**Background**

Supermarkets need a shopping cart for self-service shopping. Customers push it through the aisles and the checkout and out to the car park. Between customers, staff store carts in rows, each pushed into the one ahead, and move whole rows by hand. Carts stand in the rain and are washed regularly. We expect to make 20,000 a year. This is a mid-priced product: stores buy by the hundred and compare prices, but they also count repairs.

**Goals**

- Hold at least 90 litres of loose goods, visible from outside, and carry crates separately, low down.
- Carry 100 kg of loose goods and 25 kg of crates together without permanent set.
- Let a shopper turn the laden cart on the spot and move it sideways.
- Enter and leave a row with a plain push or pull, with nothing to open or close by hand.
- Stay level in the row when pushed hard. No cart may climb onto the next.

**Constraints**

- Each further cart adds no more than 300 mm to a row.
- Length no more than 1,100 mm.
- Pass a checkout lane 750 mm wide, whichever way the wheels point.
- Empty mass no more than 20 kg.
- Handle between 900 and 1,200 mm above the floor, to suit most adults' elbows.
- The handle takes 300 N, forwards or downwards, without damage.
- No gap in the closed basket lets through an object 40 mm across.
- With 100 kg in the basket, the cart must not tip when it stands across a 10° slope.
- No water may stand in the cart after rain or washing.

---

**What the row asks of the basket**

Every cart must slide into its like until only 300 mm sticks out. So the basket narrows forwards, its floor rises, its rim falls and its back opens. I settle on a pitch of 272 mm. Over that length a floor rising at 4° gains 19 mm, and the ribs of the following basket pass about 4 mm above the sill of the cart ahead. The sides taper by 5.5° each, which leaves about 3 mm between the following rim's guards and the uprights. The base rails taper by 9° and clear the uprights by 14 mm.

The basket's side view covers 0.276 m² and its mean inside width is 0.373 m, so it holds 103 litres.

**Wire or a moulded basket**

A polypropylene basket would be one piece. But a 3 mm floor, 660 mm long and 367 mm wide, sees 1,000 × 367 / 8 = 46 Nm under 100 kg. That is 46 MPa, above the roughly 30 MPa at which PP yields. Deep ribs would cure it, but they use up the 4 mm of nesting clearance. Steel wire is thin, shows the goods and lets rain through.

One of 23 ribs carries about 44 N. The widest spans 418 mm between its supports. In 4 mm wire that gives 244 MPa with built-in ends and 366 MPa with free ones; the truth lies between. In 3 mm wire even built-in ends give 578 MPa. So the mesh is 4 mm C9D steel wire, ordered hard-drawn to yield at 500 MPa. Belts are 5 mm, the rim 6 mm, and the rear hoop and the cradle under the floor 8 mm.

**Posts under an overhanging basket**

Hanging the basket from the two uprights alone would be simplest. The load's centre lies 348 mm ahead of them, so each upright's foot takes 174 Nm, and a 300 N push on the handle adds 130 Nm. In 20 × 20 × 2 mm tube (section modulus 725 mm³) that is 420 MPa, above the 355 MPa yield of S355. Tube of 25 mm throughout would add about 1.1 kg and still leave 304,000 / 1,228 = 248 MPa at each foot, before any peak at the welds. Two 302 mm posts add 0.65 kg, and the thicker base that they call for 0.72 kg. That is 0.3 kg more, but the posts take the load off the uprights' feet. I choose posts.

They can't stand far forward, because posts and cradle must stop behind the sill of the cart ahead. At 225 mm they take 1,000 × 348 / 225 = 1,550 N together, while the uprights are pulled up. Each rail then bends by 775 × 225 × 311 / 536 = 101 Nm. With a 2 mm wall that is about 180 MPa beside the drain hole under the post, and I estimate local peaks of about 410 MPa at the posts' toes. So the base tube has a 3 mm wall (950 mm³), which leaves about 136 MPa and 410 × 725 / 950 = 313 MPa.

**A back that opens itself**

The gate hangs from a 6 mm rod above the rim. The back leans by 16.5°, so the gate's own weight swings its foot against the hoop. The next cart's nose lifts it by 62°, and it falls shut when the carts part. There is no spring or latch to wear.

Thrown right over by hand, a free gate would come to rest against the handle bar and stay open. An 8 mm bow between the uprights stops it after 140°, 23° short of upright, so it always falls shut.

The gate's foot is 357 mm wide. As it swings up past the rim it clears the guards by only about 3 mm a side, so it can't be wider. With straight sides, the slot beside the gate would widen from 34 mm at the foot to 46 mm at the rim. So the gate's upper two thirds are 8 mm wider a side. That leaves 34 + 12 / 3 = 38 mm just below the wider part, 46 − 8 = 38 mm at the rim and 39 mm under the hinge rod.

**Staying level in the row**

The following cradle stops against the sill ahead. Both are round, and the cradle sits 2.4 mm higher, so a hard push would make it climb. Two 6 mm hooks reach under the sill and bear after about 1 mm of lift.

**The crate rack**

Five 5 mm wires slope forwards from a rod between the uprights, over a tie between the posts, to a rest on the rails. The next cart's base and rack slide in beneath, so nobody has to lift it. A 6 mm rod across the front forms a lip, and its ends turn down between the rails to stop the rack moving sideways. Alone it would be too low: as the rack falls by 6.7°, a crate's foot rounded to 15 mm rides over it under a level push of 0.9 times the weight on that foot. A second rod on top makes the lip 12 mm high and raises that push to 2.0 times the weight. In a row the lip passes 15 mm under the rack ahead.

**Four wheels that all turn**

Fixed rear wheels would track straighter. But the laden rear pair carries about 450 N, and dragging rubber sideways at a friction of 0.6 takes 270 N. All four castors therefore swivel. Rear wheels are 125 mm and front ones 100 mm, with trails of 44 and 40 mm.

Each front castor carries about 490 N. An 8 mm steel bridge under the rails holds them. I estimate 240 MPa in it when a laden wheel strikes a threshold.

Each fork is pressed from 3 mm steel, with case-hardened grooves for two ball rows. The stem's end is riveted until the play is gone, which absorbs the scatter of the pressings. Wheels have PP hubs, natural rubber tyres and sealed 608 bearings.

**The handle**

A 22 × 1.5 mm steel tube spans 436 mm between the uprights. A 300 N push at its middle gives 300 × 436 / 4 = 33 Nm, or 70 MPa. An M6 screw through each upright pulls the bar's end against steel, so the push never passes through the plastic caps.

**Making and assembling 20,000 a year**

Tubes are sawn, bent and drilled. Wires are straightened, cut and bent by machine, then resistance welded in jigs; every rib differs, which is a matter of programs, not tools. The bridge, forks and races are pressed, and 80,000 castors a year can bear those tools. Hubs, caps and plugs are injection moulded, tyres pressed and cured, and PVC rim guards extruded. Bearings, caged balls, screws, nuts, washers and the bar's inserts are bought.

The frame is welded first, then the basket is built and welded on, with the hooks under it. Gate and rack are hung on their rods, the gate's bow is welded in above it, and the steel is zinc plated. Castors, guards and handle follow, so no plastic meets the bath.

**Check against the brief**

- Volume: met, 103 litres.
- 100 kg plus 25 kg: not shown, and to be tested. The plain sections stay below yield, and so do the local peaks that I estimate under the 100 kg alone: about 313 MPa at the posts' toes, and 385 to 433 MPa in the hard-drawn rib at the cradle's front. Annealed wire won't do. Crates over the posts' tie add up to 250 N to the posts' 1,550 N, and 313 × 1,800 / 1,550 = 363 MPa exceeds the 355 MPa yield, so the toes need a stronger joint. The first frames get a proof load.
- Turning and moving sideways: all castors swivel freely; the effort is to be tested.
- Row: pitch met, 272 mm a cart, with nothing to open by hand. A plain pull is in doubt: when a row is drawn back, castors that turn about can strike each other.
- Staying level: the hooks bear after 1 mm; a hard push is to be tested.
- Length: met, 966 mm.
- Lane: met, 525 mm with the castors trailing and 672 mm with the rear ones turned outwards.
- Mass: met, 18 kg.
- Handle height: met, 1,049 mm at the bar's centre and 1,073 mm over the caps.
- Handle load: 70 MPa in the bar and about 230 MPa at the upright's drain; to be tested with the frame.
- Gaps: met only as drawn. The mesh stays under 40 mm, and the slot beside the gate is 39 mm at its widest. There the uprights behind the hoop narrow it to about 32 mm. But the gate's side play makes the 38 mm just below its wider part almost 39 mm, and the hoop and the first rib stand about 39 mm apart, which leaves too little for the welds' scatter. The gate's wider part must reach lower and that rib stand nearer the hoop.
- Slope: missed, about 9°. With all castors swung uphill, the tipping line passes 110 mm from the centre, under a mass 670 mm up. The bridge's bends leave little room to move the front castors out.
- Standing water: base, uprights and posts drain. The handle bar has no drain and needs a wash test.
- Rust and repairs: open. The zinc's thickness must be set, and the fatigue life of the frame's welds worked out.
- Price: not costed.

Other trade-offs remain. The bow catches a thrown gate only 60 mm from its hinge, so hard throws are to be tested. The bridge is bent along its grain, so the edges of the first pressings need a look. The rear sockets have under 2 mm of steel beside their threads. The axle nuts take two tools.

The model that follows still lacks the changes to toes, gate and rib, and one more that holds up its release: front castors placed so that the tipping line lies well beyond 670 × tan 10° = 118 mm. Further out, they need rails that taper less and lose nesting clearance. In a row they also swing beside the rear castors of the cart two places ahead, where wheels that turn the same way pass by only about 6 mm. Those that turn opposite ways can collide, as they reach 90 and 106.5 mm from swivels 123 mm apart. How far out or forwards they can stand, and clear each other, has to be worked out.

design.py (build123d, millimetres) builds the pieces and their assembly, and ends with product, the parts list, where each made piece names the folder of its shop programs. Its other words: bodies: what moves as one, the first standing still; joins: how the copies of a body hold; joints: a tree, each at 0 in the pose drawn; holds_by: the pair that keeps a setting, or hand, or load; stops: copies that meet at the end of a range; rolls: how it runs on the floor; order: each copy with the way it comes from, and how far; show: about six seconds of the product at work; along: threaded on before the wire is fixed; carries: the load of its use; yearly: how many are made in a year; spec: the ratings, loads, sizes and flows of such a product. Part 1 of 2:

FILE: design.py
"""Nesting wire shopping cart. x runs forward from the rear castors' stems, y to the shopper's left."""
from math import asin, atan, cos, degrees, radians, sin, tan

from build123d import *


# Frame
TUBE, TUBE_R = 20, 3
TUBE_WALL, BASE_WALL, DRAIN = 2, 3, 6  # the base is thicker, to bear the posts' toes
FRAME_HALF, RAIL_Z, BASE_LENGTH, BASE_TAPER, BASE_R = 228, 170, 652, 9, 60
CRANK_X = 45  # behind this the rails run parallel, to meet the uprights squarely
KNEE_Z, NECK_Z, LEAN, GRIP_LEAN, UPRIGHT_R = 472, 999, 16.5, 58, 90
POST_X = 225
BRIDGE_X, BRIDGE_WIDTH, EAR_ANGLE = 536, 40, 60
BRIDGE_T, BRIDGE_R = 8, 20  # bears the twist of a laden front castor that meets a threshold; its bends run along the strip's grain
FRONT_HALF = 105
SPIGOT, SOCKET_LENGTH, SOCKET_FLANGE = 15.5, 18, 3
RELIEF, RELIEF_DEPTH = 12.5, 4  # the socket's mouth clears the stem's plain neck, so that the collar seats

# Wire diameters, bends and eyes
MESH, MEDIUM, ROD, HEAVY = 4, 5, 6, 8
RIB_R, WIRE_R, HEAVY_R, OVERRUN = 6, 10, 12, 2
EYE_PLAY, SIDE_PLAY, EYE_SLOT, EYE_CLOSING, EYE_TAIL = 0.3, 0.8, 1, 60, 4

# Basket; its half width and its floor are given at x = 0
BASKET_HALF, BASKET_TAPER, FLOOR_Z, FLOOR_RISE, NOSE_X, NOSE_LEAN = 221, 5.5, 481, 4, 686, 1
RIM_BACK_Z, RIM_NOSE_Z = 924, 856
BELTS, BELT_BACK_STEP, BELT_NOSE_STEP = 3, 132, 94
RIBS, RIB_FLOOR_X, RIB_FLOOR_PITCH, RIB_RIM_X, RIB_RIM_PITCH = 23, 54, 27.5, -72, 34
FLOOR_WIRES, NOSE_PITCH = 6, 25.5  # hairpins of two legs each
BACK_PITCH, CRADLE_RIB = 28, 9  # the cradle crosses under this rib, and ends nesting against the hoop of the cart ahead
HOOK_HALF, HOOK_REACH, HOOK_BEND = 4 * BACK_PITCH, 26, 18  # the hooks pass between the floor wires' loops of the cart ahead
STAY_LEG = 85
SIDE_GUARD, NOSE_GUARD, GUARD_SKIRT, GUARD_LIP, GUARD_MITRE = 794, 294, 17.5, 12, 20
GUARD_WALL, GUARD_GRIP, GUARD_WAIST, GUARD_FLARE = 1.1, 0.4, 11, 38  # the mouth pinches the upright wires by this much a side

# Gate and rack
HINGE_Z, HINGE_ROD, GATE_HALF, GATE_RAILS = 964, 468, 176, (33, 125, 234, 326)
GATE_FLARE, FLARE_AT, FLARE_DROP = 8, 334, 12  # the gate is this much wider a side above its foot, which has to pass the rim's guards
GATE_STOP_AT, GATE_STOP_DROP, GATE_STOP_BEHIND = 60, 16, 6  # along the raised gate; its ends lie below the hinge, behind the uprights' centre line
GATE_BARS = 5  # hairpins of two legs each
RACK_Z, RACK_REST_X, RACK_LENGTH, RACK_WIRES, RACK_PITCH = 251, 580, 612, 5, 56
RACK_TIE_X, RACK_CORNER, RACK_LEG, RACK_TOE = 22, 13.5, 25, 15
GATE_SWING, RACK_SWING = 140, 30.55  # until they meet the gate stop and the basket; nesting lifts the gate by 62

# Handle, measured along the upright's top from the bar
BAR_D, BAR_FROM_NECK = 22, 94
CAP_MOUTH, CAP_END, CAP_WIDTH, CAP_HEIGHT, CAP_END_R, CAP_EDGE_R = 58, 31, 27, 28, 12, 7
CHEEK, CHEEK_WIDTH = 18, 15
UPRIGHT_END, CAP_WALL, CAP_PLAY, DRAFT = 18, 3.5, 0.3, 0.5
BAR_WALL, BUSH_LENGTH, BUSH_GRIP, LUG = 1.5, 20, 0.08, 4
SCREW, SCREW_HOLE = 6, 6.6  # M6 screw
ACCESS, ACCESS_CONE = 13.5, 40  # the cap's hole for the screw's head; its countersunk mouth leads the plug in
CAP_GROOVE, CAP_GROOVE_R, CAP_LIP = 16, 1.5, 2.4
PLUG_D, PLUG_T, PLUG_WALL, PLUG_LEGS, PLUG_SLIT, PLUG_BARB = 15, 1, 0.7, 6, 2, 0.4
PLUG_LENGTH, PLUG_PLAY, PLUG_LEAD = 3.3, 0.1, 0.3  # the legs' tips are chamfered to lie this far inside the hole

# Castors; heights in the head are measured from the face it is mounted by
REAR_WHEEL, FRONT_WHEEL, HEAD_HEIGHT = 125, 100, 32
TRAIL = {REAR_WHEEL: 44, FRONT_WHEEL: 40}
FORK_WIDTH, FORK_T, FORK_R = 53, 3, 7.5
CROWN_BACK = 21  # the crown is trimmed straight across, behind its race
NOTCH_R, SHOULDER, SKIRT, LEG_R, LEG_HOLE, LEG_HOLE_AT = 3, 11, 14, 15, 4, (-4, 20)
STEM, STEM_HOLE, STEM_LENGTH, STEM_PITCH, STEM_BLANK, RUN_OUT = 12, 13, 25, 1.75, 10.9, 3  # M12 stem
COLLAR_AF, COLLAR_T = 19, 6
KNURL_D, KNURL_GRIP = 13, 0.1  # the stem's neck keeps the cup from rocking; its knurl rises 0.2 over this, and is crushed to the hard bore's size
TAIL, RIVET_D, RIVET_T, CROWN_HOLE, RACE_PLAY, CUP_SKIRT, CONE_RIM = 11, 14.5, 2.5, 13, 0.2, 0.6, 1.5
BALL, RACE_R, RACE_T, UPPER_ROW, LOWER_ROW = 4.76, 2.45, 2.5, 15.5, 10.5  # 3/16 inch balls in pressed races
FLANK = 25  # each groove wraps its balls by at least this angle to both sides
ROW = BALL + 0.02  # the races are riveted up to the balls; this is room for their zinc

# Wheels
TYRE_WIDTH, TYRE_HEIGHT, TREAD_R = 30, 18, 13
TYRE_STRETCH = 4  # the tyre's bore is moulded this much under the rim
GROOVE, GROOVE_FLAT, GROOVE_R, FLANGE, KEY = 7, 14, 4, 3, 1.5
HUB_WALL, HUB_WIDTH, HUB_BORE = 3, 42, 19.6
SPOKES, SPOKE_T = 12, 2.2  # ribs on both sides of the hub's web, behind the discs
END_PLAY = 0.4  # the sleeve is this much longer than the hub between the bearings, so the nut never pinches them
AXLE, AXLE_HOLE, SPACER_D, SLEEVE_WALL = 8, 8.4, 12, 1.5  # M8 axle
BEARING_D, BEARING_RING, BEARING_WIDTH, BEARING_GRIP = 22, 12.5, 7, 0.05  # sealed 608 bearing
CRUSH_RIBS, CRUSH_R, CRUSH = 8, 1, 0.15  # ribs in each seat, which the bearing crushes by this much
DISC_T, DISC_FLAT, DISC_GAP = 1, 15, 1


def slope(angle):
    return tan(radians(angle))


def spread(count, pitch):
    return [(i - (count - 1) / 2) * pitch for i in range(count)]


def rail_y(x):
    return FRAME_HALF - max(x - CRANK_X, 0) * slope(BASE_TAPER)


def back_x(z, ahead):
    """Ahead of the leaning uprights' centre line."""
    return (KNEE_Z - z) * slope(LEAN) + ahead / cos(radians(LEAN))


def floor_z(x, above):
    """Above the plane where the floor wires lie on the ribs."""
    return FLOOR_Z + x * slope(FLOOR_RISE) + above / cos(radians(FLOOR_RISE))


def nose_x(z, ahead):
    """Ahead of the centre line of the wires that rise up the nose."""
    return NOSE_X + (z - CHIN.Z) * slope(NOSE_LEAN) + ahead


def side(x, z, outside):
    """A point outside the plane where the belts lie on the left ribs."""
    return Vector(x, BASKET_HALF - x * slope(BASKET_TAPER) + outside / cos(radians(BASKET_TAPER)), z)


# A run is the left leg of a U: its corner first, its free end last.
def belt_run(n):
    """Belt n from the top; the rim is belt 0."""
    r = (MEDIUM if n else ROD) / 2
    nose, back = RIM_NOSE_Z - n * BELT_NOSE_STEP, RIM_BACK_Z - n * BELT_BACK_STEP
    return side(nose_x(nose, MESH / 2 + r), nose, r), side(back_x(back, HOOP_AHEAD - OVERRUN), back, r)


def rib_run(n):
    """Rib n from the back; the ribs fan from the uprights' lean to the nose's."""
    low, high = RIB_FLOOR_X + (n - 1) * RIB_FLOOR_PITCH, RIB_RIM_X + (n - 1) * RIB_RIM_PITCH
    return side(low, floor_z(low, -MESH / 2), -MESH / 2), side(high, belt_z(0, high) + OVERRUN, -MESH / 2)


def belt_z(n, x):
    nose, back = belt_run(n)
    return nose.Z + (back.Z - nose.Z) * (x - nose.X) / (back.X - nose.X)


def pressed_step(turn, t):
    """Width and rise of a step whose two bends both have the race's radius."""
    return Vector(sin(radians(turn)), 1 - cos(radians(turn))) * (2 * RACE_R + t)


# Places in the frame and the basket
SIDES = (-1, 1)
FOOT_Z, RAIL_TOP, INNER_WIDTH = RAIL_Z - TUBE / 2, RAIL_Z + TUBE / 2, 2 * FRAME_HALF - TUBE
NECK = Vector(back_x(NECK_Z, 0), 0, NECK_Z)
GRIP = Pos(NECK) * Rot(0, -GRIP_LEAN, 0) * Pos(0, 0, BAR_FROM_NECK)
HINGE = Vector(back_x(HINGE_Z, (TUBE + ROD) / 2), 0, HINGE_Z)
CHIN = Vector(NOSE_X, 0, floor_z(NOSE_X, MESH / 2))
POST_HEIGHT = floor_z(POST_X - TUBE / 2, -MESH - HEAVY - TUBE_WALL - 0.1) - RAIL_TOP  # the cradle rises from the cap's rear edge
HOOP_AHEAD, SILL_Z = (TUBE + HEAVY) / 2, floor_z(TUBE / 2, MESH + HEAVY / 2)
CRADLE_INSET = BASKET_HALF - (INNER_WIDTH - HEAVY) / 2
STAY_X = POST_X + (TUBE + ROD) / 2 + 0.5  # on the post's skewed front face
RIM_RUN = belt_run(0)
BASE_RUN = [Vector(x, rail_y(x), RAIL_Z) for x in (BASE_LENGTH, CRANK_X, TUBE / 2)]
HOOP_RUN = [side(back_x(z, HOOP_AHEAD), z, -HEAVY / 2) for z in (SILL_Z, HINGE_Z - ROD / 2 + (HEAVY - ROD) / 2 * slope(LEAN))]
CRADLE_RUN = [side(x, floor_z(x, -MESH - HEAVY / 2), -CRADLE_INSET) for x in (rib_run(CRADLE_RIB)[0].X, 0)]
HOOK_TAIL = (rib_run(CRADLE_RIB - 1)[0] - CRADLE_RUN[0]).project_to_plane(Plane.XZ)
HOOK_FALL = degrees(atan(-HOOK_TAIL.Z / HOOK_TAIL.X) + asin((HEAVY - MESH) / 2 / HOOK_TAIL.length))
STAY_RUN = [side(x, belt_z(BELTS, x) - (ROD + MEDIUM) / 2, ROD / 2) for x in (STAY_X, belt_run(BELTS)[1].X + OVERRUN)]

# This drain reaches below the floor of its tube, which is the socket's top
UPRIGHT_DRAIN = Plane((-TUBE / 2, 0, FOOT_Z + SOCKET_LENGTH - SOCKET_FLANGE + 1), z_dir=(-1, 0, 0))

# The gate's foot lies against the hoop, the rack on the post tie and the base
EYE = (ROD + MEDIUM) / 2 + EYE_PLAY
GATE_LENGTH = round((HINGE_Z - SILL_Z) / cos(radians(LEAN)))
GATE_LEAN = LEAN + degrees((HEAVY - ROD - EYE_PLAY) / GATE_LENGTH)
GATE_TOP = GATE_HALF + GATE_FLARE
GATE_RAIL, GATE_PITCH = 2 * (GATE_TOP + OVERRUN), 2 * GATE_HALF / (2 * GATE_BARS + 1)
GATE_BAR_RUN = [Vector(EYE + (MEDIUM - MESH) / 2, GATE_PITCH / 2, -z) for z in (GATE_RAILS[0], GATE_LENGTH - MEDIUM / 2)]
GATE_STOP_BAR = (Pos(HINGE) * Rot(0, -GATE_LEAN - GATE_SWING, 0) * Pos(EYE + (MEDIUM + HEAVY) / 2, 0, -GATE_STOP_AT)).position
GATE_STOP_END = Vector(back_x(HINGE_Z - GATE_STOP_DROP, -GATE_STOP_BEHIND), 0, HINGE_Z - GATE_STOP_DROP)
GATE_STOP_RUN = [Vector(p.X, (INNER_WIDTH - HEAVY) / 2, p.Z) for p in (GATE_STOP_BAR, GATE_STOP_END)]
REST = Vector(RACK_REST_X, 0, RAIL_TOP + ROD / 2 - RACK_Z)
RACK_FALL = degrees(atan(-REST.Z / REST.X) + EYE_PLAY / REST.length)
RACK_HALF = (RACK_WIRES - 1) * RACK_PITCH / 2
RACK_REST, RACK_TIE = 2 * round(rail_y(RACK_REST_X) + TUBE / 2 - TUBE_R), 2 * (RACK_HALF + OVERRUN) + MEDIUM
POST_TIE = 2 * rail_y(POST_X + HEAVY / 2) - TUBE / cos(radians(BASE_TAPER))
TIE_Z = RACK_Z + EYE - (MEDIUM + HEAVY) / 2 - POST_X * slope(RACK_FALL)

# Stacks in the handle, the swivel and the axle
PLUG_R, BARB_Z = ACCESS / 2 - PLUG_PLAY, -CAP_LIP - PLUG_PLAY
BOSS = degrees(asin((UPPER_ROW - LOWER_ROW) / (2 * RACE_R + FORK_T)))
UPPER_Z = -COLLAR_T - RACE_T + pressed_step(FLANK, RACE_T).Y - ROW / 2
CROWN_Z = UPPER_Z - ROW / 2 + pressed_step(FLANK, FORK_T).Y
LOWER_Z = UPPER_Z - ROW - FORK_T + pressed_step(BOSS, FORK_T).Y
CONE_Z = LOWER_Z - ROW / 2 + pressed_step(FLANK, RACE_T).Y
LEG_IN, SLEEVE = FORK_WIDTH / 2 - FORK_T, HUB_WIDTH - 2 * BEARING_WIDTH
SPACER_T = LEG_IN - DISC_T - HUB_WIDTH / 2
DROP = {wheel: wheel / 2 + HEAD_HEIGHT + CROWN_Z for wheel in TRAIL}
CASTORS = [(0, s * FRAME_HALF, REAR_WHEEL) for s in SIDES] + [(BRIDGE_X, s * FRONT_HALF, FRONT_WHEEL) for s in SIDES]


# Centre lines of what is bent
def bent_line(points, radius=WIRE_R):
    with BuildLine() as line:
        FilletPolyline(*points, radius=radius)
    return line.wire()


def u_plane(run):
    return Plane((run[0].X, 0, run[0].Z), x_dir=(0, 1, 0), z_dir=Vector(0, 1, 0).cross(run[-1] - run[0]))


def u_path(run, radius=WIRE_R):
    left = [u_plane(run).to_local_coords(p) for p in run]
    return bent_line([(s * p.X, p.Y) for s in SIDES for p in left[::s]], radius)


def upright_path():
    return bent_line([(0, 0, FOOT_Z), (0, 0, KNEE_Z), NECK, (GRIP * Pos(0, 0, UPRIGHT_END)).position], UPRIGHT_R)


def stay_path():
    """Under the lowest belt from the hoop, then down the front of the post."""
    reach = STAY_RUN[1] - STAY_RUN[0]
    return bent_line([reach.rotate(Axis.Z, BASKET_TAPER), (0, 0, 0), (0, 0, -STAY_LEG)])


def stop_hook_path():
    knee = Vector(OVERRUN, 0, 0)
    return bent_line([(-HOOK_TAIL.length - MESH, 0, 0), knee, knee + Vector(HOOK_REACH, 0, 0).rotate(Axis.Y, HOOK_BEND)])


def floor_wire_path(n):
    """Hairpin n from the right: both legs run along the floor and up the nose."""
    loop, top = HOOP_RUN[0].X, RIM_NOSE_Z + OVERRUN  # the loop lies under the hoop
    right, left = ([(loop, k * BACK_PITCH, floor_z(loop, MESH / 2)), (NOSE_X, k * NOSE_PITCH, CHIN.Z), (nose_x(top, 0), k * NOSE_PITCH, top)]
                   for k in spread(2 * FLOOR_WIRES, 1)[2 * n - 2:2 * n])
    return bent_line([Vector(p) - CHIN for p in right[::-1] + left])


def eye():
    """A hook over the y axis, from +x; its tail is bent in to close it."""
    with BuildLine(Plane.XZ) as hook:
        CenterArc((0, 0), EYE, 0, 180)
        Line((-EYE, 0), (-EYE, -EYE_SLOT))
        closing = JernArc((-EYE, -EYE_SLOT), (0, -1), EYE, EYE_CLOSING)
        Line(closing @ 1, closing @ 1 + (closing % 1) * EYE_TAIL)
    return hook.line


def gate_frame_path():
    """A U that hangs down from the y axis by an eye at each end, and is narrower at its foot."""
    leg = [(GATE_HALF, -GATE_LENGTH), (GATE_HALF, -FLARE_AT - FLARE_DROP), (GATE_TOP, -FLARE_AT), (GATE_TOP, 0)]
    with BuildLine() as path:
        add(bent_line([(EYE, s * y, z) for s in SIDES for y, z in leg[::s]]))
        add([Pos(0, s * GATE_TOP, 0) * eye() for s in SIDES])
    return path.wire()


def rack_wire_path():
    with BuildLine() as path:
        Line((RACK_LENGTH + OVERRUN, 0, EYE), (0, 0, EYE))
        add(Rot(0, -90, 0) * eye())
    return path.wire()


def rack_nose_path():
    corner = Vector(0, RACK_HALF + RACK_CORNER, 0)
    left = [corner, corner + Vector(0, 0, -RACK_LEG).rotate(Axis.X, -RACK_TOE)]
    return bent_line([(0, s * p.Y, p.Z) for s in SIDES for p in left[::s]])


# Upper faces of what is pressed from sheet
def bridge_line():
    top, rise = rail_y(BRIDGE_X), FOOT_Z - FRONT_WHEEL - HEAD_HEIGHT
    knee = top - (rise - BRIDGE_T) / slope(EAR_ANGLE)
    return bent_line([(-top, rise), (-knee, BRIDGE_T), (knee, BRIDGE_T), (top, rise)], BRIDGE_R)


def race_line(row, t, turns, rim):
    """From the axis out: a flat, bends up and down, and a rim. A ball row runs in the middle of a bend's hollow."""
    with BuildLine() as line:
        last = Line((0, 0), (row - pressed_step(FLANK, t).X, 0))
        for turn in turns:
            last = JernArc(last @ 1, last % 1, RACE_R if turn > 0 else RACE_R + t, turn)
        Line(last @ 1, last @ 1 + (last % 1) * rim)
    return line.wire()


def cup_line(trim=0):
    return race_line(UPPER_ROW, RACE_T, (FLANK, -FLANK - 90), CUP_SKIRT + trim)


def crown_line():
    line = race_line(LOWER_ROW, FORK_T, (FLANK, -FLANK - BOSS, BOSS + FLANK, -FLANK), 0.1)
    return Pos(0, -(line @ 1).Y) * line


def cone_line(trim=0):
    return race_line(LOWER_ROW, RACE_T, (-FLANK, 2 * FLANK, -FLANK), CONE_RIM + trim)


def disc_line(wheel, trim=0):
    edge, dish = wheel / 2 - TYRE_HEIGHT, LEG_IN - TYRE_WIDTH / 2 - DISC_GAP - DISC_T
    return bent_line([(0, 0), (DISC_FLAT, 0), (edge - FLANGE, -dish), (edge + trim, -dish)], 6 * DISC_T)


# Shapes that several pieces share
def bent_wire(path, d):
    with BuildPart() as wire:
        with BuildSketch(Plane(path @ 0, z_dir=path % 0)):
            Circle(d / 2)
        sweep(path=path)
    return wire.part


def straight(d, length, wall=0):
    """Wire or tube along y."""
    with BuildPart() as bar:
        with BuildSketch(Plane.XZ):
            Circle(d / 2)
            if wall:
                Circle(d / 2 - wall, mode=Mode.SUBTRACT)
        extrude(amount=length / 2, both=True)
    return bar.part


def ring(d, bore, width):
    with BuildPart() as washer:
        with BuildSketch():
            Circle(d / 2)
            Circle(bore / 2, mode=Mode.SUBTRACT)
        extrude(amount=width)
    return washer.part


def tube_section(wall=TUBE_WALL):
    with BuildSketch() as section:
        RectangleRounded(TUBE, TUBE, TUBE_R)
        RectangleRounded(TUBE - 2 * wall, TUBE - 2 * wall, TUBE_R - TUBE_WALL, mode=Mode.SUBTRACT)
    return section.sketch


def sheet_section(line, t, hand=Side.RIGHT):
    under = line.offset_2d(t, side=hand, closed=False)
    with BuildSketch() as section:
        with BuildLine():
            add([line, under])
            for end in (line @ 0, line @ 1):
                Line(end, under.vertices().sort_by_distance(end)[0])
        make_face()
    return section.sketch


def pressed_round(line, t, hole=0):
    with BuildPart() as pressing:
        with BuildSketch(Plane.XZ):
            add(sheet_section(line, t))
        revolve(axis=Axis.Z)
        if hole:
            Hole(hole / 2)
    return pressing.part


# Frame
def base_drains():
    """For the plating baths and for wash water: under the nose and the rear of each rail, and from each post into its rail"""
    places = [(BASE_LENGTH, 0, FOOT_Z)] + [(x, s * rail_y(x), z) for x, z in ((2 * CRANK_X, FOOT_Z), (POST_X, RAIL_TOP)) for s in SIDES]
    return [u_plane(BASE_RUN).to_local_coords(Vector(place)) for place in places]


def make_base():
    path = u_path(BASE_RUN, BASE_R)
    with BuildPart() as base:
        with BuildSketch(Plane(path @ 0, x_dir=(0, 0, 1), z_dir=path % 0)):
            add(tube_section(BASE_WALL))
        sweep(path=path)
        with Locations(base_drains()):
            Hole(DRAIN / 2, TUBE / 2)
    return base.part


def make_upright():
    """One piece for both sides: the handle screw crosses both walls"""
    with BuildPart() as upright:
        with BuildSketch(Plane.XY.offset(FOOT_Z)):
            add(tube_section())
        sweep(path=upright_path())
        with Locations(Plane(GRIP.position, z_dir=(0, 1, 0))):
            Hole(SCREW_HOLE / 2)
        with Locations(UPRIGHT_DRAIN):
            Hole(DRAIN / 2, TUBE / 2)
    return upright.part


def make_post():
    """A plain length with square ends, so that it fits the jig either way up and any way round."""
    with BuildPart() as post:
        extrude(tube_section(), POST_HEIGHT)
    return post.part


def make_post_cap():
    """Closes the post under the cradle, but for a vent"""
    with BuildPart() as cap:
        with BuildSketch():
            RectangleRounded(TUBE, TUBE, TUBE_R)
        extrude(amount=TUBE_WALL)
        Hole(DRAIN / 2)
    return cap.part


def make_bridge():
    with BuildPart() as bridge:
        with BuildSketch(Plane.YZ):
            add(sheet_section(bridge_line(), BRIDGE_T))
        extrude(amount=BRIDGE_WIDTH / 2, both=True)
        with GridLocations(0, 2 * FRONT_HALF, 1, 2):
            Hole(STEM_HOLE / 2)
    return bridge.part


def make_socket():
    with BuildPart() as socket:
        for width, length in ((TUBE, SOCKET_FLANGE), (SPIGOT, SOCKET_LENGTH)):
            with BuildSketch():
                RectangleRounded(width, width, TUBE_R)
            extrude(amount=length)
        with Locations(Rot(180, 0, 0)):
            CounterSinkHole(STEM / 2, STEM / 2 + 1, counter_sink_angle=90)
            Hole(RELIEF / 2, RELIEF_DEPTH)
    return socket.part


def make_post_tie():
    return straight(HEAVY, POST_TIE)

def make_cradle():
    return bent_wire(u_path(CRADLE_RUN, HEAVY_R), HEAVY)


def make_stop_hook():
    """Runs in under the hoop of the cart ahead, so that the cradle can't climb over it"""
    return bent_wire(stop_hook_path(), ROD)


def make_stay():
    return bent_wire(stay_path(), ROD)


# Basket; its wires are bent one by one and welded in a jig, where a plant with a mesh welder folds a flat mat
def make_hoop():
    return bent_wire(u_path(HOOP_RUN, HEAVY_R), HEAVY)


def make_rim_wire():
    return bent_wire(u_path(RIM_RUN), ROD)


def make_belt_wire(n):
    return bent_wire(u_path(belt_run(n)), MEDIUM)


def make_rib(n):
    return bent_wire(u_path(rib_run(n), RIB_R), MESH)


def make_floor_wire(n):
    return bent_wire(floor_wire_path(n), MESH)


def guard_section():
    """About the rim wire, x outward: a lip behind the ribs, a pocket round the rim, a waist that pinches the ribs, and a skirt as a lead-in.
    The waist reaches right under the rim, so neither catch nor grip depends on how far the welds sink the wires together."""
    r, t = ROD / 2, GUARD_WALL
    waist = Vector(-GUARD_GRIP, -GUARD_WAIST)  # the centre of its bend
    ramp = degrees(asin(ROD / waist.length) + atan(GUARD_GRIP / GUARD_WAIST))
    with BuildLine() as inside:
        FilletPolyline((GUARD_GRIP - r - MESH, -GUARD_LIP), (-r - MESH - 0.2, r), (0, r), radius=t)
        pocket = JernArc((0, r), (1, 0), r, -90 - ramp)
        neck = CenterArc(waist, r, 180 - ramp, ramp + GUARD_FLARE)
        Line(pocket @ 1, neck @ 0)
        Line(neck @ 1, neck @ 1 + Vector(slope(GUARD_FLARE), -1) * (GUARD_SKIRT + (neck @ 1).Y))
    with BuildSketch() as section:
        add(sheet_section(inside.wire(), t, Side.LEFT))
        for end in (inside.wire() @ 0, inside.wire() @ 1):
            fillet(section.vertices().sort_by_distance(end)[:2], 0.5)
    return section.sketch


def make_guard(length, mitre=0):
    with BuildPart() as guard:
        with BuildSketch(Plane.YZ):
            add(guard_section())
        extrude(amount=length, both=True)
        for s in SIDES:
            split(bisect_by=Plane((s * length / 2, 0, 0), z_dir=(-s, 0, slope(mitre))))
    return guard.part


# Gate and rack
def make_hinge_rod():
    return straight(ROD, HINGE_ROD)


def make_gate_stop():
    """A bow between the uprights that meets the raised gate before it stands upright, so that it always falls shut"""
    return bent_wire(u_path(GATE_STOP_RUN, HEAVY_R), HEAVY)


def make_gate_frame():
    return bent_wire(gate_frame_path(), MEDIUM)

def make_gate_rail():
    """Lies on the basket's side of the gate, so that the next cart's nose slides along the bars and meets no step."""
    return straight(MEDIUM, GATE_RAIL)


def make_gate_bar():
    return bent_wire(u_path(GATE_BAR_RUN, RIB_R), MESH)


def make_rack_rod():
    return straight(ROD, INNER_WIDTH)


def make_rack_wire():
    return bent_wire(rack_wire_path(), MEDIUM)


def make_rack_tie():
    """Beside the eyes, so that goods can't wedge the wires apart"""
    return straight(MEDIUM, RACK_TIE)


def make_rack_rest():
    return straight(ROD, RACK_REST)


def make_rack_nose():
    """Lies on the wires as a lip for crates; its ends turn down between the rails and keep the rack on them."""
    return bent_wire(rack_nose_path(), ROD)


def make_rack_lip():
    """Lies on the nose's straight part and doubles the lip's height."""
    return straight(ROD, 2 * RACK_HALF)


# Handle
def make_handle_bar():
    with BuildPart() as bar:
        add(straight(BAR_D, INNER_WIDTH, BAR_WALL))
        with GridLocations(0, INNER_WIDTH, 1, 2):
            Box(BAR_D, 2 * LUG, LUG, mode=Mode.SUBTRACT)  # notches for the bushes' lugs
    return bar.part


def cap_socket():
    """Room for the upright, and a groove along its outer side in which the plug's barbs catch"""
    depth = CAP_MOUTH + CHEEK
    mouth, flare = TUBE + CAP_PLAY + 2 * (depth + UPRIGHT_END) * slope(DRAFT), depth * slope(DRAFT)
    with BuildPart() as socket:
        with BuildSketch(Plane.XY.offset(-depth)):
            Rectangle(mouth, mouth)
        extrude(amount=depth + CAP_END - CAP_WALL, taper=DRAFT)
        fillet(socket.edges().filter_by(Axis.Y).group_by(Axis.Z)[-1], CAP_END_R - CAP_WALL)
        flanks = socket.faces().sort_by(Axis.Y)
        fillet((flanks[0].edges() + flanks[-1].edges()).sort_by(Axis.Z)[2:], TUBE_R)
        with BuildSketch(Plane.XY.offset(-depth)):
            RectangleRounded(CAP_GROOVE + 2 * flare, CAP_WIDTH / 2 - CAP_LIP + flare, CAP_GROOVE_R, align=(Align.CENTER, Align.MAX))
        extrude(amount=depth + CAP_GROOVE / 2, taper=DRAFT)
    return socket.part


def cap_mouth():
    """All that lies beyond the cap's mouth and cheeks."""
    with BuildPart() as beyond:
        with BuildSketch(Plane.XZ):
            with Locations((0, -CAP_MOUTH)):
                Rectangle(2 * CAP_HEIGHT, CAP_MOUTH, align=(Align.CENTER, Align.MAX))
                SlotOverall(2 * CHEEK - 1, CHEEK_WIDTH, rotation=90, mode=Mode.SUBTRACT)
        extrude(amount=CAP_WIDTH, both=True)
    return beyond.part


def make_handle_cap():
    """z runs up the upright; the bar enters from +y, and two cheeks reach down beside the bend."""
    with BuildPart() as cap:
        with BuildSketch(Plane.XZ) as outline:
            with Locations((0, CAP_END)):
                Rectangle(CAP_HEIGHT, CAP_END + CAP_MOUTH + CHEEK, align=(Align.CENTER, Align.MAX))
            fillet(outline.vertices().group_by(Axis.Y)[-1], CAP_END_R)
        extrude(amount=CAP_WIDTH / 2, taper=4 * DRAFT)
        fillet(cap.faces().sort_by(Axis.Y)[0].edges().sort_by(Axis.Z)[1:], CAP_EDGE_R)
        mirror(about=Plane.XZ)
        add([cap_socket(), cap_mouth()], mode=Mode.SUBTRACT)
        with BuildSketch(Plane.ZX.offset(TUBE / 2 - TUBE_R)):
            Circle((BAR_D + CAP_PLAY) / 2)
        extrude(amount=TUBE / 2, taper=-2 * DRAFT, mode=Mode.SUBTRACT)
        with Locations(Plane.XZ.offset(CAP_WIDTH / 2)):
            CounterSinkHole(ACCESS / 2, ACCESS / 2 + PLUG_BARB, TUBE / 2, ACCESS_CONE)
    return cap.part


def make_trim_plug():
    """Its legs pass round the screw's head and snap behind the cap's wall; z = 0 is the underside of its own head."""
    r, bore, tip = PLUG_R, PLUG_R - PLUG_WALL, -PLUG_LENGTH
    with BuildPart() as plug:
        with BuildSketch(Plane.XZ) as section:
            Polygon((0, PLUG_T), (0, 0), (bore - 0.05, 0), (bore, tip), (ACCESS / 2 - PLUG_LEAD, tip), (r + PLUG_BARB, BARB_Z), (r, BARB_Z), (r, 0),
                    (PLUG_D / 2, 0), (PLUG_D / 2 - 0.1, PLUG_T), align=None)
            fillet(section.vertices().sort_by_distance((bore, 0))[0], PLUG_WALL / 2)
        revolve(axis=Axis.Z)
        with BuildSketch(*[Plane.YZ.rotated((0, 0, n * 360 / PLUG_LEGS)) for n in range(PLUG_LEGS)]):
            Trapezoid(PLUG_SLIT, -tip, 88, align=(Align.CENTER, Align.MAX))
        extrude(amount=ACCESS, mode=Mode.SUBTRACT)
    return plug.part


# Castors
def make_stem(riveted=True):
    """The tail has no shoulder: its end is spun over the cone until both ball rows bear, which takes up the scatter of the pressings.
    Before that it is a plain pin with the head's volume."""
    end = RIVET_D if riveted else TAIL
    steps = ((STEM, STEM_LENGTH, STEM_LENGTH - RUN_OUT), (STEM_BLANK, RUN_OUT, RUN_OUT), (KNURL_D, -COLLAR_T, RACE_T),
             (TAIL, 0, RACE_T - CONE_Z), (end, CONE_Z - RACE_T, RIVET_T * (RIVET_D / end) ** 2))
    with BuildPart() as stem:
        with BuildSketch():
            RegularPolygon(COLLAR_AF / 2, 6, major_radius=False)
        extrude(amount=-COLLAR_T)
        for d, top, length in steps:
            with BuildSketch(Plane.XY.offset(top)):
                Circle(d / 2)
            extrude(amount=-length)
    return stem.part


def make_race_cup():
    return pressed_round(cup_line(), RACE_T, KNURL_D - KNURL_GRIP)


def make_race_cone():
    return pressed_round(cone_line(), RACE_T, TAIL + RACE_PLAY)


def fork_shell(length, depth):
    """The fork before trimming: a round nose, straight sides, and the races' two grooves in the crown."""
    r, flat = FORK_WIDTH / 2, (crown_line() @ 1).X
    with BuildPart() as shell:
        with BuildSketch():
            Circle(r)
            Rectangle(length, FORK_WIDTH, align=(Align.MAX, Align.CENTER))
        extrude(amount=-depth)
        fillet(shell.edges().group_by(Axis.Z)[-1].sort_by(Axis.X)[1:], FORK_R)
        offset(amount=-FORK_T, openings=[shell.faces().sort_by(Axis.X)[0], shell.faces().sort_by(Axis.Z)[0]])
        Hole(flat)
        add(pressed_round(crown_line(), FORK_T))
    return shell.part


def make_fork(wheel):
    """The origin lies on the swivel's axis, on top of the crown."""
    r, axle = FORK_WIDTH / 2, Vector(-TRAIL[wheel], -DROP[wheel])
    heel, tip, toe = (axle + Vector(LEG_R, 0).rotate(Axis.Z, angle) for angle in (168, 270, 332))
    waist, chin, notch, shoulder = (-6, 0.55 * axle.Y), (r - 4, -SKIRT), (-CROWN_BACK, -SHOULDER), (axle.X, -SHOULDER)
    with BuildPart() as fork:
        add(fork_shell(TRAIL[wheel] + r, DROP[wheel] + r))
        Hole(CROWN_HOLE / 2)
        with BuildSketch(Plane.XZ) as outline:
            with BuildLine():
                Polyline(toe, waist, chin, (r, -SKIRT), (r, SHOULDER), (-CROWN_BACK, SHOULDER), notch, shoulder, heel)
                ThreePointArc(heel, tip, toe)
            make_face()
            for corner, radius in ((waist, 60), (chin, 4), (notch, NOTCH_R), (shoulder, 3)):
                fillet(outline.vertices().sort_by_distance(corner)[0], radius)
            for d, centre in ((AXLE_HOLE, axle), (LEG_HOLE, axle + Vector(LEG_HOLE_AT))):
                with Locations(centre):
                    Circle(d / 2, mode=Mode.SUBTRACT)
        extrude(amount=FORK_WIDTH, both=True, mode=Mode.INTERSECT)
    return fork.part


def rim_form(wheel):
    """All that lies within the tyre: a grooved rim with four sharp keys across its floor."""
    r, w = wheel / 2 - TYRE_HEIGHT, TYRE_WIDTH / 2
    with BuildPart() as rim:
        with BuildSketch() as section:
            Polygon((0, 0), (r - GROOVE, 0), (r - GROOVE, GROOVE_FLAT / 2), (r, w - FLANGE), (r, w), (0, w), align=None)
            fillet(section.vertices().group_by(Axis.Y)[1], GROOVE_R)
            mirror(about=Plane.XZ)
        revolve(axis=Axis.Y)
        with BuildSketch(Plane.XZ):
            with PolarLocations(r - GROOVE - 1, 4):
                RegularPolygon(KEY + 1, 4)
        extrude(amount=w - FLANGE, both=True)
    return rim.part


def hub_spokes(r, boss):
    """They slope from the ends of the boss into the rim's wall, and brace the web when the wheel is pushed sideways."""
    root, tip, inside = HUB_WIDTH / 2 - 1, TYRE_WIDTH / 2 - 1, r - GROOVE + 1
    with BuildPart() as spokes:
        with BuildSketch(Plane.XZ):
            with PolarLocations(BEARING_D / 2, SPOKES):
                Rectangle(r, SPOKE_T, align=(Align.MIN, Align.CENTER))
        extrude(amount=HUB_WIDTH / 2, both=True, taper=DRAFT)
        with BuildSketch():
            Polygon((boss - 1, 0), (inside, 0), (inside, GROOVE_FLAT / 2), (r, tip), (boss - 1, root), align=None)
            mirror(about=Plane.XZ)
        revolve(axis=Axis.Y, mode=Mode.INTERSECT)
    return spokes.part


def make_hub(wheel):
    r, w, boss, web = wheel / 2 - TYRE_HEIGHT - HUB_WALL, HUB_WIDTH / 2, BEARING_D / 2 + HUB_WALL, HUB_WALL / 2
    seat, floor, flare = (BEARING_D - BEARING_GRIP) / 2, (SLEEVE - END_PLAY) / 2, (BEARING_WIDTH + END_PLAY) / 2 * slope(DRAFT)
    with BuildPart() as hub:
        add(rim_form(wheel))
        Cylinder(boss + 1, HUB_WIDTH, rotation=(90, 0, 0))
        with BuildSketch() as hollows:
            Polygon((boss, web), (r - GROOVE - 0.5, web), (r - GROOVE, GROOVE_FLAT / 2 + 1), (r, TYRE_WIDTH / 2), (r, w), (boss - 0.4, w), align=None)
            fillet(hollows.vertices().group_by(Axis.Y)[0], web)
            Polygon((0, 0), (HUB_BORE / 2, 0), (HUB_BORE / 2 + 0.2, floor), (seat - flare, floor), (seat + flare, w), (0, w), align=None)
            mirror(about=Plane.XZ)
        revolve(axis=Axis.Y, mode=Mode.SUBTRACT)
        add(hub_spokes(r, boss))
        with BuildSketch(Plane.XZ.offset(floor), Plane.ZX.offset(floor)):
            with PolarLocations(BEARING_D / 2 - CRUSH + CRUSH_R, CRUSH_RIBS):
                Circle(CRUSH_R)
        extrude(amount=BEARING_WIDTH - 1, taper=DRAFT)
    return hub.part


def make_tyre(wheel):
    with BuildPart() as tyre:
        Cylinder(wheel / 2, TYRE_WIDTH, rotation=(90, 0, 0))
        fillet(tyre.edges().filter_by(GeomType.CIRCLE), TREAD_R)
        add(rim_form(wheel - TYRE_STRETCH), mode=Mode.SUBTRACT)
    return tyre.part


def make_disc(wheel):
    return pressed_round(disc_line(wheel), DISC_T, AXLE_HOLE)


def make_sleeve():
    return straight(SPACER_D, SLEEVE, SLEEVE_WALL)


def make_spacer():
    return ring(SPACER_D, AXLE_HOLE, SPACER_T)


# Bought parts
def make_stop_washer():
    return ring(12, 6.4, 1.6)  # welded on the rods beside the outer eyes


def make_ball_row(radius, count):
    with BuildPart() as row:
        with Locations((0, 0, -0.4)):
            add(ring(2 * radius + 3, 2 * radius - 3, 0.8))
        with PolarLocations(radius, count):
            Sphere(BALL / 2)
    return row.part


def make_bush():
    with BuildPart() as bush:
        with BuildSketch():
            Circle(BAR_D / 2 - 0.1)
            Rectangle(BAR_D, LUG - 0.1, mode=Mode.INTERSECT)
        extrude(amount=LUG)
        add(ring(BAR_D - 2 * BAR_WALL + BUSH_GRIP, SCREW, BUSH_LENGTH))
        Hole(SCREW / 2)
    return bush.part


def make_screw(d, length, head, high, dome, key):
    with BuildPart() as screw:
        Cylinder(head / 2, high, align=(Align.CENTER, Align.CENTER, Align.MIN))
        fillet(screw.edges().sort_by(Axis.Z)[-1], dome)
        Cylinder(d / 2, length, align=(Align.CENTER, Align.CENTER, Align.MAX))
        with BuildSketch(Plane.XY.offset(high)):
            RegularPolygon(key / 2, 6, major_radius=False)
        extrude(amount=-0.6 * key, mode=Mode.SUBTRACT)
    return screw.part


def make_lock_nut(d, flats, high, overall):
    with BuildPart() as nut:
        with BuildSketch():
            RegularPolygon(flats / 2, 6, major_radius=False)
        extrude(amount=high)
        add(ring(flats - 1, d, overall))
        Hole(d / 2)
    return nut.part


def facing(places, y):
    """At y to each side of each place, with z pointing outward."""
    return [place * Pos(0, s * y, 0) * Rot(-90 * s, 0, 0) for place in places for s in SIDES]


def toed_in(point, angle):
    """A place on the left with its twin on the right, both turned in toward the nose."""
    x, y, z = point
    return [Pos(x, s * y, z) * Rot(0, 0, -s * angle) for s in SIDES]


def copies(piece, places, z=0):
    return [place * Pos(0, 0, z) * piece for place in places]


if __name__ == "__main__":
    gate = Pos(HINGE) * Rot(0, -GATE_LEAN, 0)
    rack = Pos(0, 0, RACK_Z) * Rot(0, RACK_FALL, 0)
    eyes = facing([gate], GATE_TOP + MEDIUM / 2 + SIDE_PLAY) + facing([rack], RACK_HALF + MEDIUM / 2 + SIDE_PLAY)
    along = (RIM_RUN[0] - RIM_RUN[1]).normalized()
    guards = [place * Rot(0, along.get_angle(Vector(0, 0, 1)) - 90, turn)
              for place, turn in zip(toed_in(RIM_RUN[0] - along * (SIDE_GUARD / 2 + WIRE_R), BASKET_TAPER), (180, 0))]
    posts = toed_in((POST_X, rail_y(POST_X), RAIL_TOP), BASE_TAPER)
    hooks = [Pos(CRADLE_RUN[0].X, s * HOOK_HALF, CRADLE_RUN[0].Z) * Rot(0, HOOK_FALL, 0) for s in SIDES]
    heads = [Pos(x, y, wheel + HEAD_HEIGHT) for x, y, wheel in CASTORS]
    axles = [Pos(x - TRAIL[wheel], y, wheel / 2) for x, y, wheel in CASTORS]
    assembly = Compound(children=[
        u_plane(BASE_RUN).location * make_base(),  # Base
        *copies(make_upright(), [Pos(0, s * FRAME_HALF, 0) for s in SIDES]),  # Upright
        *copies(make_socket(), heads[:2]),  # Socket
        *copies(make_post(), posts),  # Post
        *copies(make_post_cap(), posts, POST_HEIGHT),  # Post cap
        Pos(BRIDGE_X, 0, FRONT_WHEEL + HEAD_HEIGHT) * make_bridge(),  # Bridge
        Pos(POST_X, 0, TIE_Z) * make_post_tie(),  # Post tie
        u_plane(CRADLE_RUN).location * make_cradle(),  # Cradle
        *copies(make_stop_hook(), hooks, -(HEAVY + ROD) / 2),  # Stop hook
        *copies(make_stay(), toed_in(STAY_RUN[0], BASKET_TAPER)),  # Stay
        u_plane(HOOP_RUN).location * make_hoop(),  # Hoop
        u_plane(RIM_RUN).location * make_rim_wire(),  # Rim wire
        u_plane(belt_run(1)).location * make_belt_wire(1),  # Belt wire 1
        u_plane(belt_run(2)).location * make_belt_wire(2),  # Belt wire 2
        u_plane(belt_run(3)).location * make_belt_wire(3),  # Belt wire 3
        u_plane(rib_run(1)).location * make_rib(1),  # Rib 1
        u_plane(rib_run(2)).location * make_rib(2),  # Rib 2
        u_plane(rib_run(3)).location * make_rib(3),  # Rib 3
        u_plane(rib_run(4)).location * make_rib(4),  # Rib 4
        u_plane(rib_run(5)).location * make_rib(5),  # Rib 5
        u_plane(rib_run(6)).location * make_rib(6),  # Rib 6
        u_plane(rib_run(7)).location * make_rib(7),  # Rib 7
        u_plane(rib_run(8)).location * make_rib(8),  # Rib 8
        u_plane(rib_run(9)).location * make_rib(9),  # Rib 9
        u_plane(rib_run(10)).location * make_rib(10),  # Rib 10
        u_plane(rib_run(11)).location * make_rib(11),  # Rib 11
        u_plane(rib_run(12)).location * make_rib(12),  # Rib 12
        u_plane(rib_run(13)).location * make_rib(13),  # Rib 13
        u_plane(rib_run(14)).location * make_rib(14),  # Rib 14
        u_plane(rib_run(15)).location * make_rib(15),  # Rib 15
        u_plane(rib_run(16)).location * make_rib(16),  # Rib 16
        u_plane(rib_run(17)).location * make_rib(17),  # Rib 17
        u_plane(rib_run(18)).location * make_rib(18),  # Rib 18
        u_plane(rib_run(19)).location * make_rib(19),  # Rib 19
        u_plane(rib_run(20)).location * make_rib(20),  # Rib 20
        u_plane(rib_run(21)).location * make_rib(21),  # Rib 21
        u_plane(rib_run(22)).location * make_rib(22),  # Rib 22
        u_plane(rib_run(23)).location * make_rib(23),  # Rib 23
        Pos(CHIN) * make_floor_wire(1),  # Floor wire 1
        Pos(CHIN) * make_floor_wire(2),  # Floor wire 2
        Pos(CHIN) * make_floor_wire(3),  # Floor wire 3
        Pos(CHIN) * make_floor_wire(4),  # Floor wire 4
        Pos(CHIN) * make_floor_wire(5),  # Floor wire 5
        Pos(CHIN) * make_floor_wire(6),  # Floor wire 6
        *copies(make_guard(SIDE_GUARD, GUARD_MITRE), guards),  # Side guard
        Pos(RIM_RUN[0].X, 0, RIM_NOSE_Z) * Rot(0, NOSE_LEAN, -90) * make_guard(NOSE_GUARD),  # Nose guard

        gate * make_hinge_rod(),  # Hinge rod
        u_plane(GATE_STOP_RUN).location * make_gate_stop(),  # Gate stop
        gate * make_gate_frame(),  # Gate frame
        *copies(make_gate_rail(), [gate * Pos(EYE + MEDIUM, 0, -z) for z in GATE_RAILS]),  # Gate rail
        *copies(make_gate_bar(), [gate * Pos(0, y, 0) * u_plane(GATE_BAR_RUN).location for y in spread(GATE_BARS, 2 * GATE_PITCH)]),  # Gate bar
        rack * make_rack_rod(),  # Rack rod
        *copies(make_rack_wire(), [rack * Pos(0, y, 0) for y in spread(RACK_WIRES, RACK_PITCH)]),  # Rack wire
        rack * Pos(RACK_TIE_X, 0, EYE + MEDIUM) * make_rack_tie(),  # Rack tie
        rack * Pos(REST.length, 0, EYE_PLAY) * make_rack_rest(),  # Rack rest
        rack * Pos(RACK_LENGTH, 0, EYE + (MEDIUM + ROD) / 2) * make_rack_nose(),  # Rack nose
        rack * Pos(RACK_LENGTH, 0, EYE + (MEDIUM + ROD) / 2 + ROD) * make_rack_lip(),  # Rack lip
        *copies(make_stop_washer(), eyes),  # Stop washer
        GRIP * make_handle_bar(),  # Handle bar
        *copies(make_handle_cap(), [GRIP * Pos(0, s * FRAME_HALF, 0) * Rot(0, 0, 90 + 90 * s) for s in SIDES]),  # Handle cap
        *copies(make_bush(), facing([GRIP], -INNER_WIDTH / 2)[::-1]),  # Bush
        *copies(make_screw(SCREW, 40, head=10.5, high=3.3, dome=2.8, key=4), facing([GRIP], FRAME_HALF + TUBE / 2)),  # Handle screw
        *copies(make_trim_plug(), facing([GRIP], FRAME_HALF + CAP_WIDTH / 2)),  # Trim plug
        *copies(make_stem(), heads),  # Stem
        *copies(make_lock_nut(STEM, flats=18, high=10.8, overall=14.4), heads[2:], BRIDGE_T),  # Stem nut
        *copies(make_race_cup(), heads, -COLLAR_T),  # Race cup
        *copies(make_ball_row(UPPER_ROW, 18), heads, UPPER_Z),  # Upper ball row
        *copies(make_fork(REAR_WHEEL), heads[:2], CROWN_Z),  # Rear fork
        *copies(make_fork(FRONT_WHEEL), heads[2:], CROWN_Z),  # Front fork
        *copies(make_ball_row(LOWER_ROW, 12), heads, LOWER_Z),  # Lower ball row
        *copies(make_race_cone(), heads, CONE_Z),  # Race cone
        *copies(make_hub(REAR_WHEEL), axles[:2]),  # Rear hub

        *copies(make_hub(FRONT_WHEEL), axles[2:]),  # Front hub
        *copies(make_tyre(REAR_WHEEL), axles[:2]),  # Rear tyre
        *copies(make_tyre(FRONT_WHEEL), axles[2:]),  # Front tyre
        *copies(ring(BEARING_D, BEARING_RING + 0.1, BEARING_WIDTH), facing(axles, SLEEVE / 2)),  # Outer ring
        *copies(ring(BEARING_RING, AXLE, BEARING_WIDTH), facing(axles, SLEEVE / 2)),  # Inner ring
        *copies(make_sleeve(), axles),  # Sleeve
        *copies(make_spacer(), facing(axles, HUB_WIDTH / 2)),  # Spacer
        *copies(make_disc(REAR_WHEEL), facing(axles[:2], LEG_IN)),  # Rear disc
        *copies(make_disc(FRONT_WHEEL), facing(axles[2:], LEG_IN)),  # Front disc
        *copies(make_screw(AXLE, 65, head=14, high=4.4, dome=3.7, key=5), facing(axles, FORK_WIDTH / 2)[::2]),  # Axle bolt
        *copies(make_lock_nut(AXLE, flats=13, high=6.8, overall=9.2), facing(axles, FORK_WIDTH / 2)[1::2]),  # Axle nut
    ])


def every(piece, count):
    return [f"{piece}-{n + 1}" for n in range(count)]


def both(piece, n):
    """The two copies in castor n: the right one, then the left."""
    return every(piece, 2 * n)[-2:]


def joined(these, those, how="weld"):
    return [[a, b, how] for a in these for b in those]


def paired(these, those, how="weld"):
    return [[a, b, how] for a, b in zip(these, those)]


def put(names, way=None, travel=60):
    return {"put": [names] if isinstance(names, str) else names} | ({"from": way, "travel": travel} if way else {})


def from_sides(names, travel=40):
    return [put(name, (0, s, 0), travel) for name, s in zip(names, SIDES)]


def castor_steps(n):
    """The head is stacked on the stem and riveted; the wheel is built aside and bolted into the fork."""
    stack = (f"Race cup-{n}", f"Upper ball row-{n}", FORKS[n - 1], f"Lower ball row-{n}", f"Race cone-{n}")
    bearings = [list(rings) for rings in zip(both("Outer ring", n), both("Inner ring", n))]
    return [
        {"group": f"wheel {n}", "steps": [put(HUBS[n - 1]), put(TYRES[n - 1], LEFT), put(f"Sleeve-{n}", LEFT),
                                          *from_sides(bearings), *from_sides(both("Spacer", n)), *from_sides(DISCS[n - 1])]},
        {"group": f"castor {n}", "steps": [put(f"Stem-{n}"), *[put(name, DOWN) for name in stack],
                                           put(f"@wheel {n}", DOWN, 150), *from_sides([f"Axle bolt-{n}", f"Axle nut-{n}"], 70)]},
        put(f"@castor {n}", DOWN)]


UP, DOWN, AHEAD, BEHIND, LEFT, RIGHT = (0, 0, 1), (0, 0, -1), (1, 0, 0), (-1, 0, 0), (0, 1, 0), (0, -1, 0)
FOUR = (1, 2, 3, 4)
UPRIGHTS, POSTS, POST_CAPS, STAYS = every("Upright", 2), every("Post", 2), every("Post cap", 2), every("Stay", 2)
RIB_WIRES = [f"Rib {n + 1}-1" for n in range(RIBS)]
BELT_WIRES = ["Rim wire-1"] + [f"Belt wire {n + 1}-1" for n in range(BELTS)]
FLOOR = [f"Floor wire {n + 1}-1" for n in range(FLOOR_WIRES)]
RAILS, BARS = every("Gate rail", len(GATE_RAILS)), every("Gate bar", GATE_BARS)
RACK, WASHERS, HOOKS = every("Rack wire", RACK_WIRES), every("Stop washer", 4), every("Stop hook", 2)
CROSS_WIRES = ["Rack rest-1", "Rack tie-1", "Rack nose-1"]
FORKS, HUBS, TYRES = (every(f"Rear {piece}", 2) + every(f"Front {piece}", 2) for piece in ("fork", "hub", "tyre"))
DISCS = [both(piece, n) for piece in ("Rear disc", "Front disc") for n in (1, 2)]
PLATED, DARK = "zinc steel", "#454138"
MADE = {
    ("mild steel S235", PLATED): ["Handle bar", "Sleeve"],
    ("structural steel S355", PLATED): [
        "Base", "Upright", "Post", "Bridge",
        "Rear fork", "Front fork", "Race cup", "Race cone",  # cold-forming strip S355MC
        "Post tie", "Cradle", "Stop hook", "Stay", "Hoop", "Hinge rod", "Gate stop", "Gate frame", "Gate rail",
        "Rack rod", "Rack wire", "Rack tie", "Rack rest", "Rack nose", "Rack lip",
        *[name.removesuffix("-1") for name in BELT_WIRES]],
    ("hard-drawn steel C9D", PLATED): ["Gate bar", *[name.removesuffix("-1") for name in RIB_WIRES + FLOOR]],  # to yield at 500 MPa
    ("steel DC01", PLATED): ["Post cap", "Spacer"],
    ("steel DC01", f"{DARK} paint"): ["Rear disc", "Front disc"],
    ("cold-heading steel C10C", PLATED): ["Stem", "Socket"],
    ("PVC", "#004cc0 plastic"): ["Side guard", "Nose guard"],
    ("PP", "#00509a plastic"): ["Handle cap", "Trim plug"],
    ("PP", f"{DARK} plastic"): ["Rear hub", "Front hub"],
    ("rubber NR", f"{DARK} rubber"): ["Rear tyre", "Front tyre"],
}
M12 = {"d": STEM, "pitch": STEM_PITCH}
SPECIAL = {
    "Side guard": {"flexible": True},
    "Nose guard": {"flexible": True},
    "Stem": {"set": True, "threads": [M12 | {"male": True, "from": [0, 0, RUN_OUT], "to": [0, 0, STEM_LENGTH]}]},
    "Socket": {"threads": [M12 | {"male": False, "from": [0, 0, RELIEF_DEPTH], "to": [0, 0, SOCKET_LENGTH]}]},
}

product = {
    "name": "Nesting wire shopping cart",
    "yearly": 20000,
    "pieces": {
        **{name: {"folder": name.lower().replace(" ", "_"), "material": material, "finish": finish, **SPECIAL.get(name, {})}
           for (material, finish), names in MADE.items() for name in names},
        "Stop washer": {"bought": "ISO7089 M6"},  # bought bare, and plated with the frame
        "Handle screw": {"bought": "ISO7380 M6x40", "finish": PLATED},
        "Bush": {"bought": "expanding tube insert M6 for 22 x 1.5 tube", "material": "steel", "finish": PLATED, "grams": 41,
                 "threads": [{"male": False, "d": SCREW, "pitch": 1, "from": [0, 0, 0], "to": [0, 0, BUSH_LENGTH]}]},
        "Stem nut": {"bought": "ISO7040 M12"},
        "Upper ball row": {"bought": "greased cage, 18 balls of 3/16 inch", "material": "bearing steel 100Cr6", "finish": "steel"},
        "Lower ball row": {"bought": "greased cage, 12 balls of 3/16 inch", "material": "bearing steel 100Cr6", "finish": "steel"},
        "Outer ring": {"bought": "BEARING 608"},
        "Inner ring": {"bought": "BEARING 608"},
        "Axle bolt": {"bought": "ISO7380 M8x65", "finish": PLATED},
        "Axle nut": {"bought": "ISO7040 M8"},
    },
    "bodies": {
        "frame": ["Base-1"],
        "gate": ["Gate frame-1", *RAILS, *BARS],
        "rack": RACK + CROSS_WIRES + ["Rack lip-1"],
        **{f"fork {n}": [FORKS[n - 1], f"Axle bolt-{n}", f"Axle nut-{n}", f"Sleeve-{n}", *both("Inner ring", n), *both("Spacer", n), *DISCS[n - 1]] for n in FOUR},
        **{f"wheel {n}": [HUBS[n - 1], TYRES[n - 1], *both("Outer ring", n)] for n in FOUR},
    },
    "joins": [
        # MIG welds
        *joined(["Base-1"], [*UPRIGHTS, *POSTS, "Bridge-1"]), *paired(every("Socket", 2), UPRIGHTS),
        *joined(["Cradle-1", "Hoop-1", "Hinge rod-1", "Gate stop-1", "Rack rod-1"], UPRIGHTS), *joined(["Post tie-1"], POSTS),
        *paired(POST_CAPS, POSTS), *joined(["Cradle-1"], POST_CAPS), *joined(HOOKS, ["Cradle-1", f"Rib {CRADLE_RIB - 1}-1"]),
        *paired(STAYS, POSTS), *joined([*STAYS, "Hinge rod-1"], ["Hoop-1"]), *joined(STAYS, BELT_WIRES[-1:]),
        *joined(WASHERS[:2], ["Hinge rod-1"]), *joined(WASHERS[2:], ["Rack rod-1"]), *joined(["Rack lip-1"], ["Rack nose-1"]),
        # resistance welds where wires cross or butt
        *joined(["Hoop-1", *RIB_WIRES], FLOOR + BELT_WIRES), *joined(FLOOR, BELT_WIRES), *joined(["Cradle-1"], RIB_WIRES[:CRADLE_RIB]),
        *joined(["Gate frame-1"], RAILS + BARS), *joined(RAILS, BARS), *joined(RACK, CROSS_WIRES),
        # trim, handle and castors
        *joined([*every("Side guard", 2), "Nose guard-1"], ["Rim wire-1"], "snap"), *paired(every("Trim plug", 2), every("Handle cap", 2), "snap"),
        *joined(every("Bush", 2), ["Handle bar-1"], "press"),  # it slides in, and its screw expands it to the size drawn
        *paired(every("Handle screw", 2) + every("Stem", 2), every("Bush", 2) + every("Socket", 2), "glue"),  # thread locker
        *paired(every("Stem", 4), every("Race cup", 4), "press"), *paired(every("Stem", 4), every("Race cone", 4), "stake"),
        *paired(TYRES, HUBS, "press"),  # stretched over the rim into its keyed groove
        *[join for n in FOUR for join in joined(both("Outer ring", n), [HUBS[n - 1]], "press")],  # and trapped by the axle's stack
    ],
    "joints": [
        # a hand lifts the rack, and the next cart's nose the gate; their weight brings both back to their stops
        {"name": "gate", "type": "hinge", "on": "frame", "moves": "gate", "at": HINGE, "axis": RIGHT, "range": [0, GATE_SWING], "holds_by": "hand"},
        {"name": "rack", "type": "hinge", "on": "frame", "moves": "rack", "at": [0, 0, RACK_Z], "axis": RIGHT, "range": [0, RACK_SWING], "holds_by": "hand"},
        *[{"name": f"swivel {n}", "type": "hinge", "on": "frame", "moves": f"fork {n}", "at": [x, y, wheel / 2 + DROP[wheel]], "axis": UP}
          for n, (x, y, wheel) in zip(FOUR, CASTORS)],
        *[{"name": f"wheel {n}", "type": "hinge", "on": f"fork {n}", "moves": f"wheel {n}", "at": [x - TRAIL[wheel], y, wheel / 2], "axis": LEFT}
          for n, (x, y, wheel) in zip(FOUR, CASTORS)],
    ],
    "stops": [
        {"joint": "gate", "at": 0, "between": ["Gate frame-1", "Hoop-1"]},
        {"joint": "gate", "at": GATE_SWING, "between": ["Gate frame-1", "Gate stop-1"]},
        {"joint": "rack", "at": 0, "between": ["Rack rest-1", "Base-1"]},
        {"joint": "rack", "at": RACK_SWING, "between": ["Rack lip-1", "Rib 19-1"]},
    ],
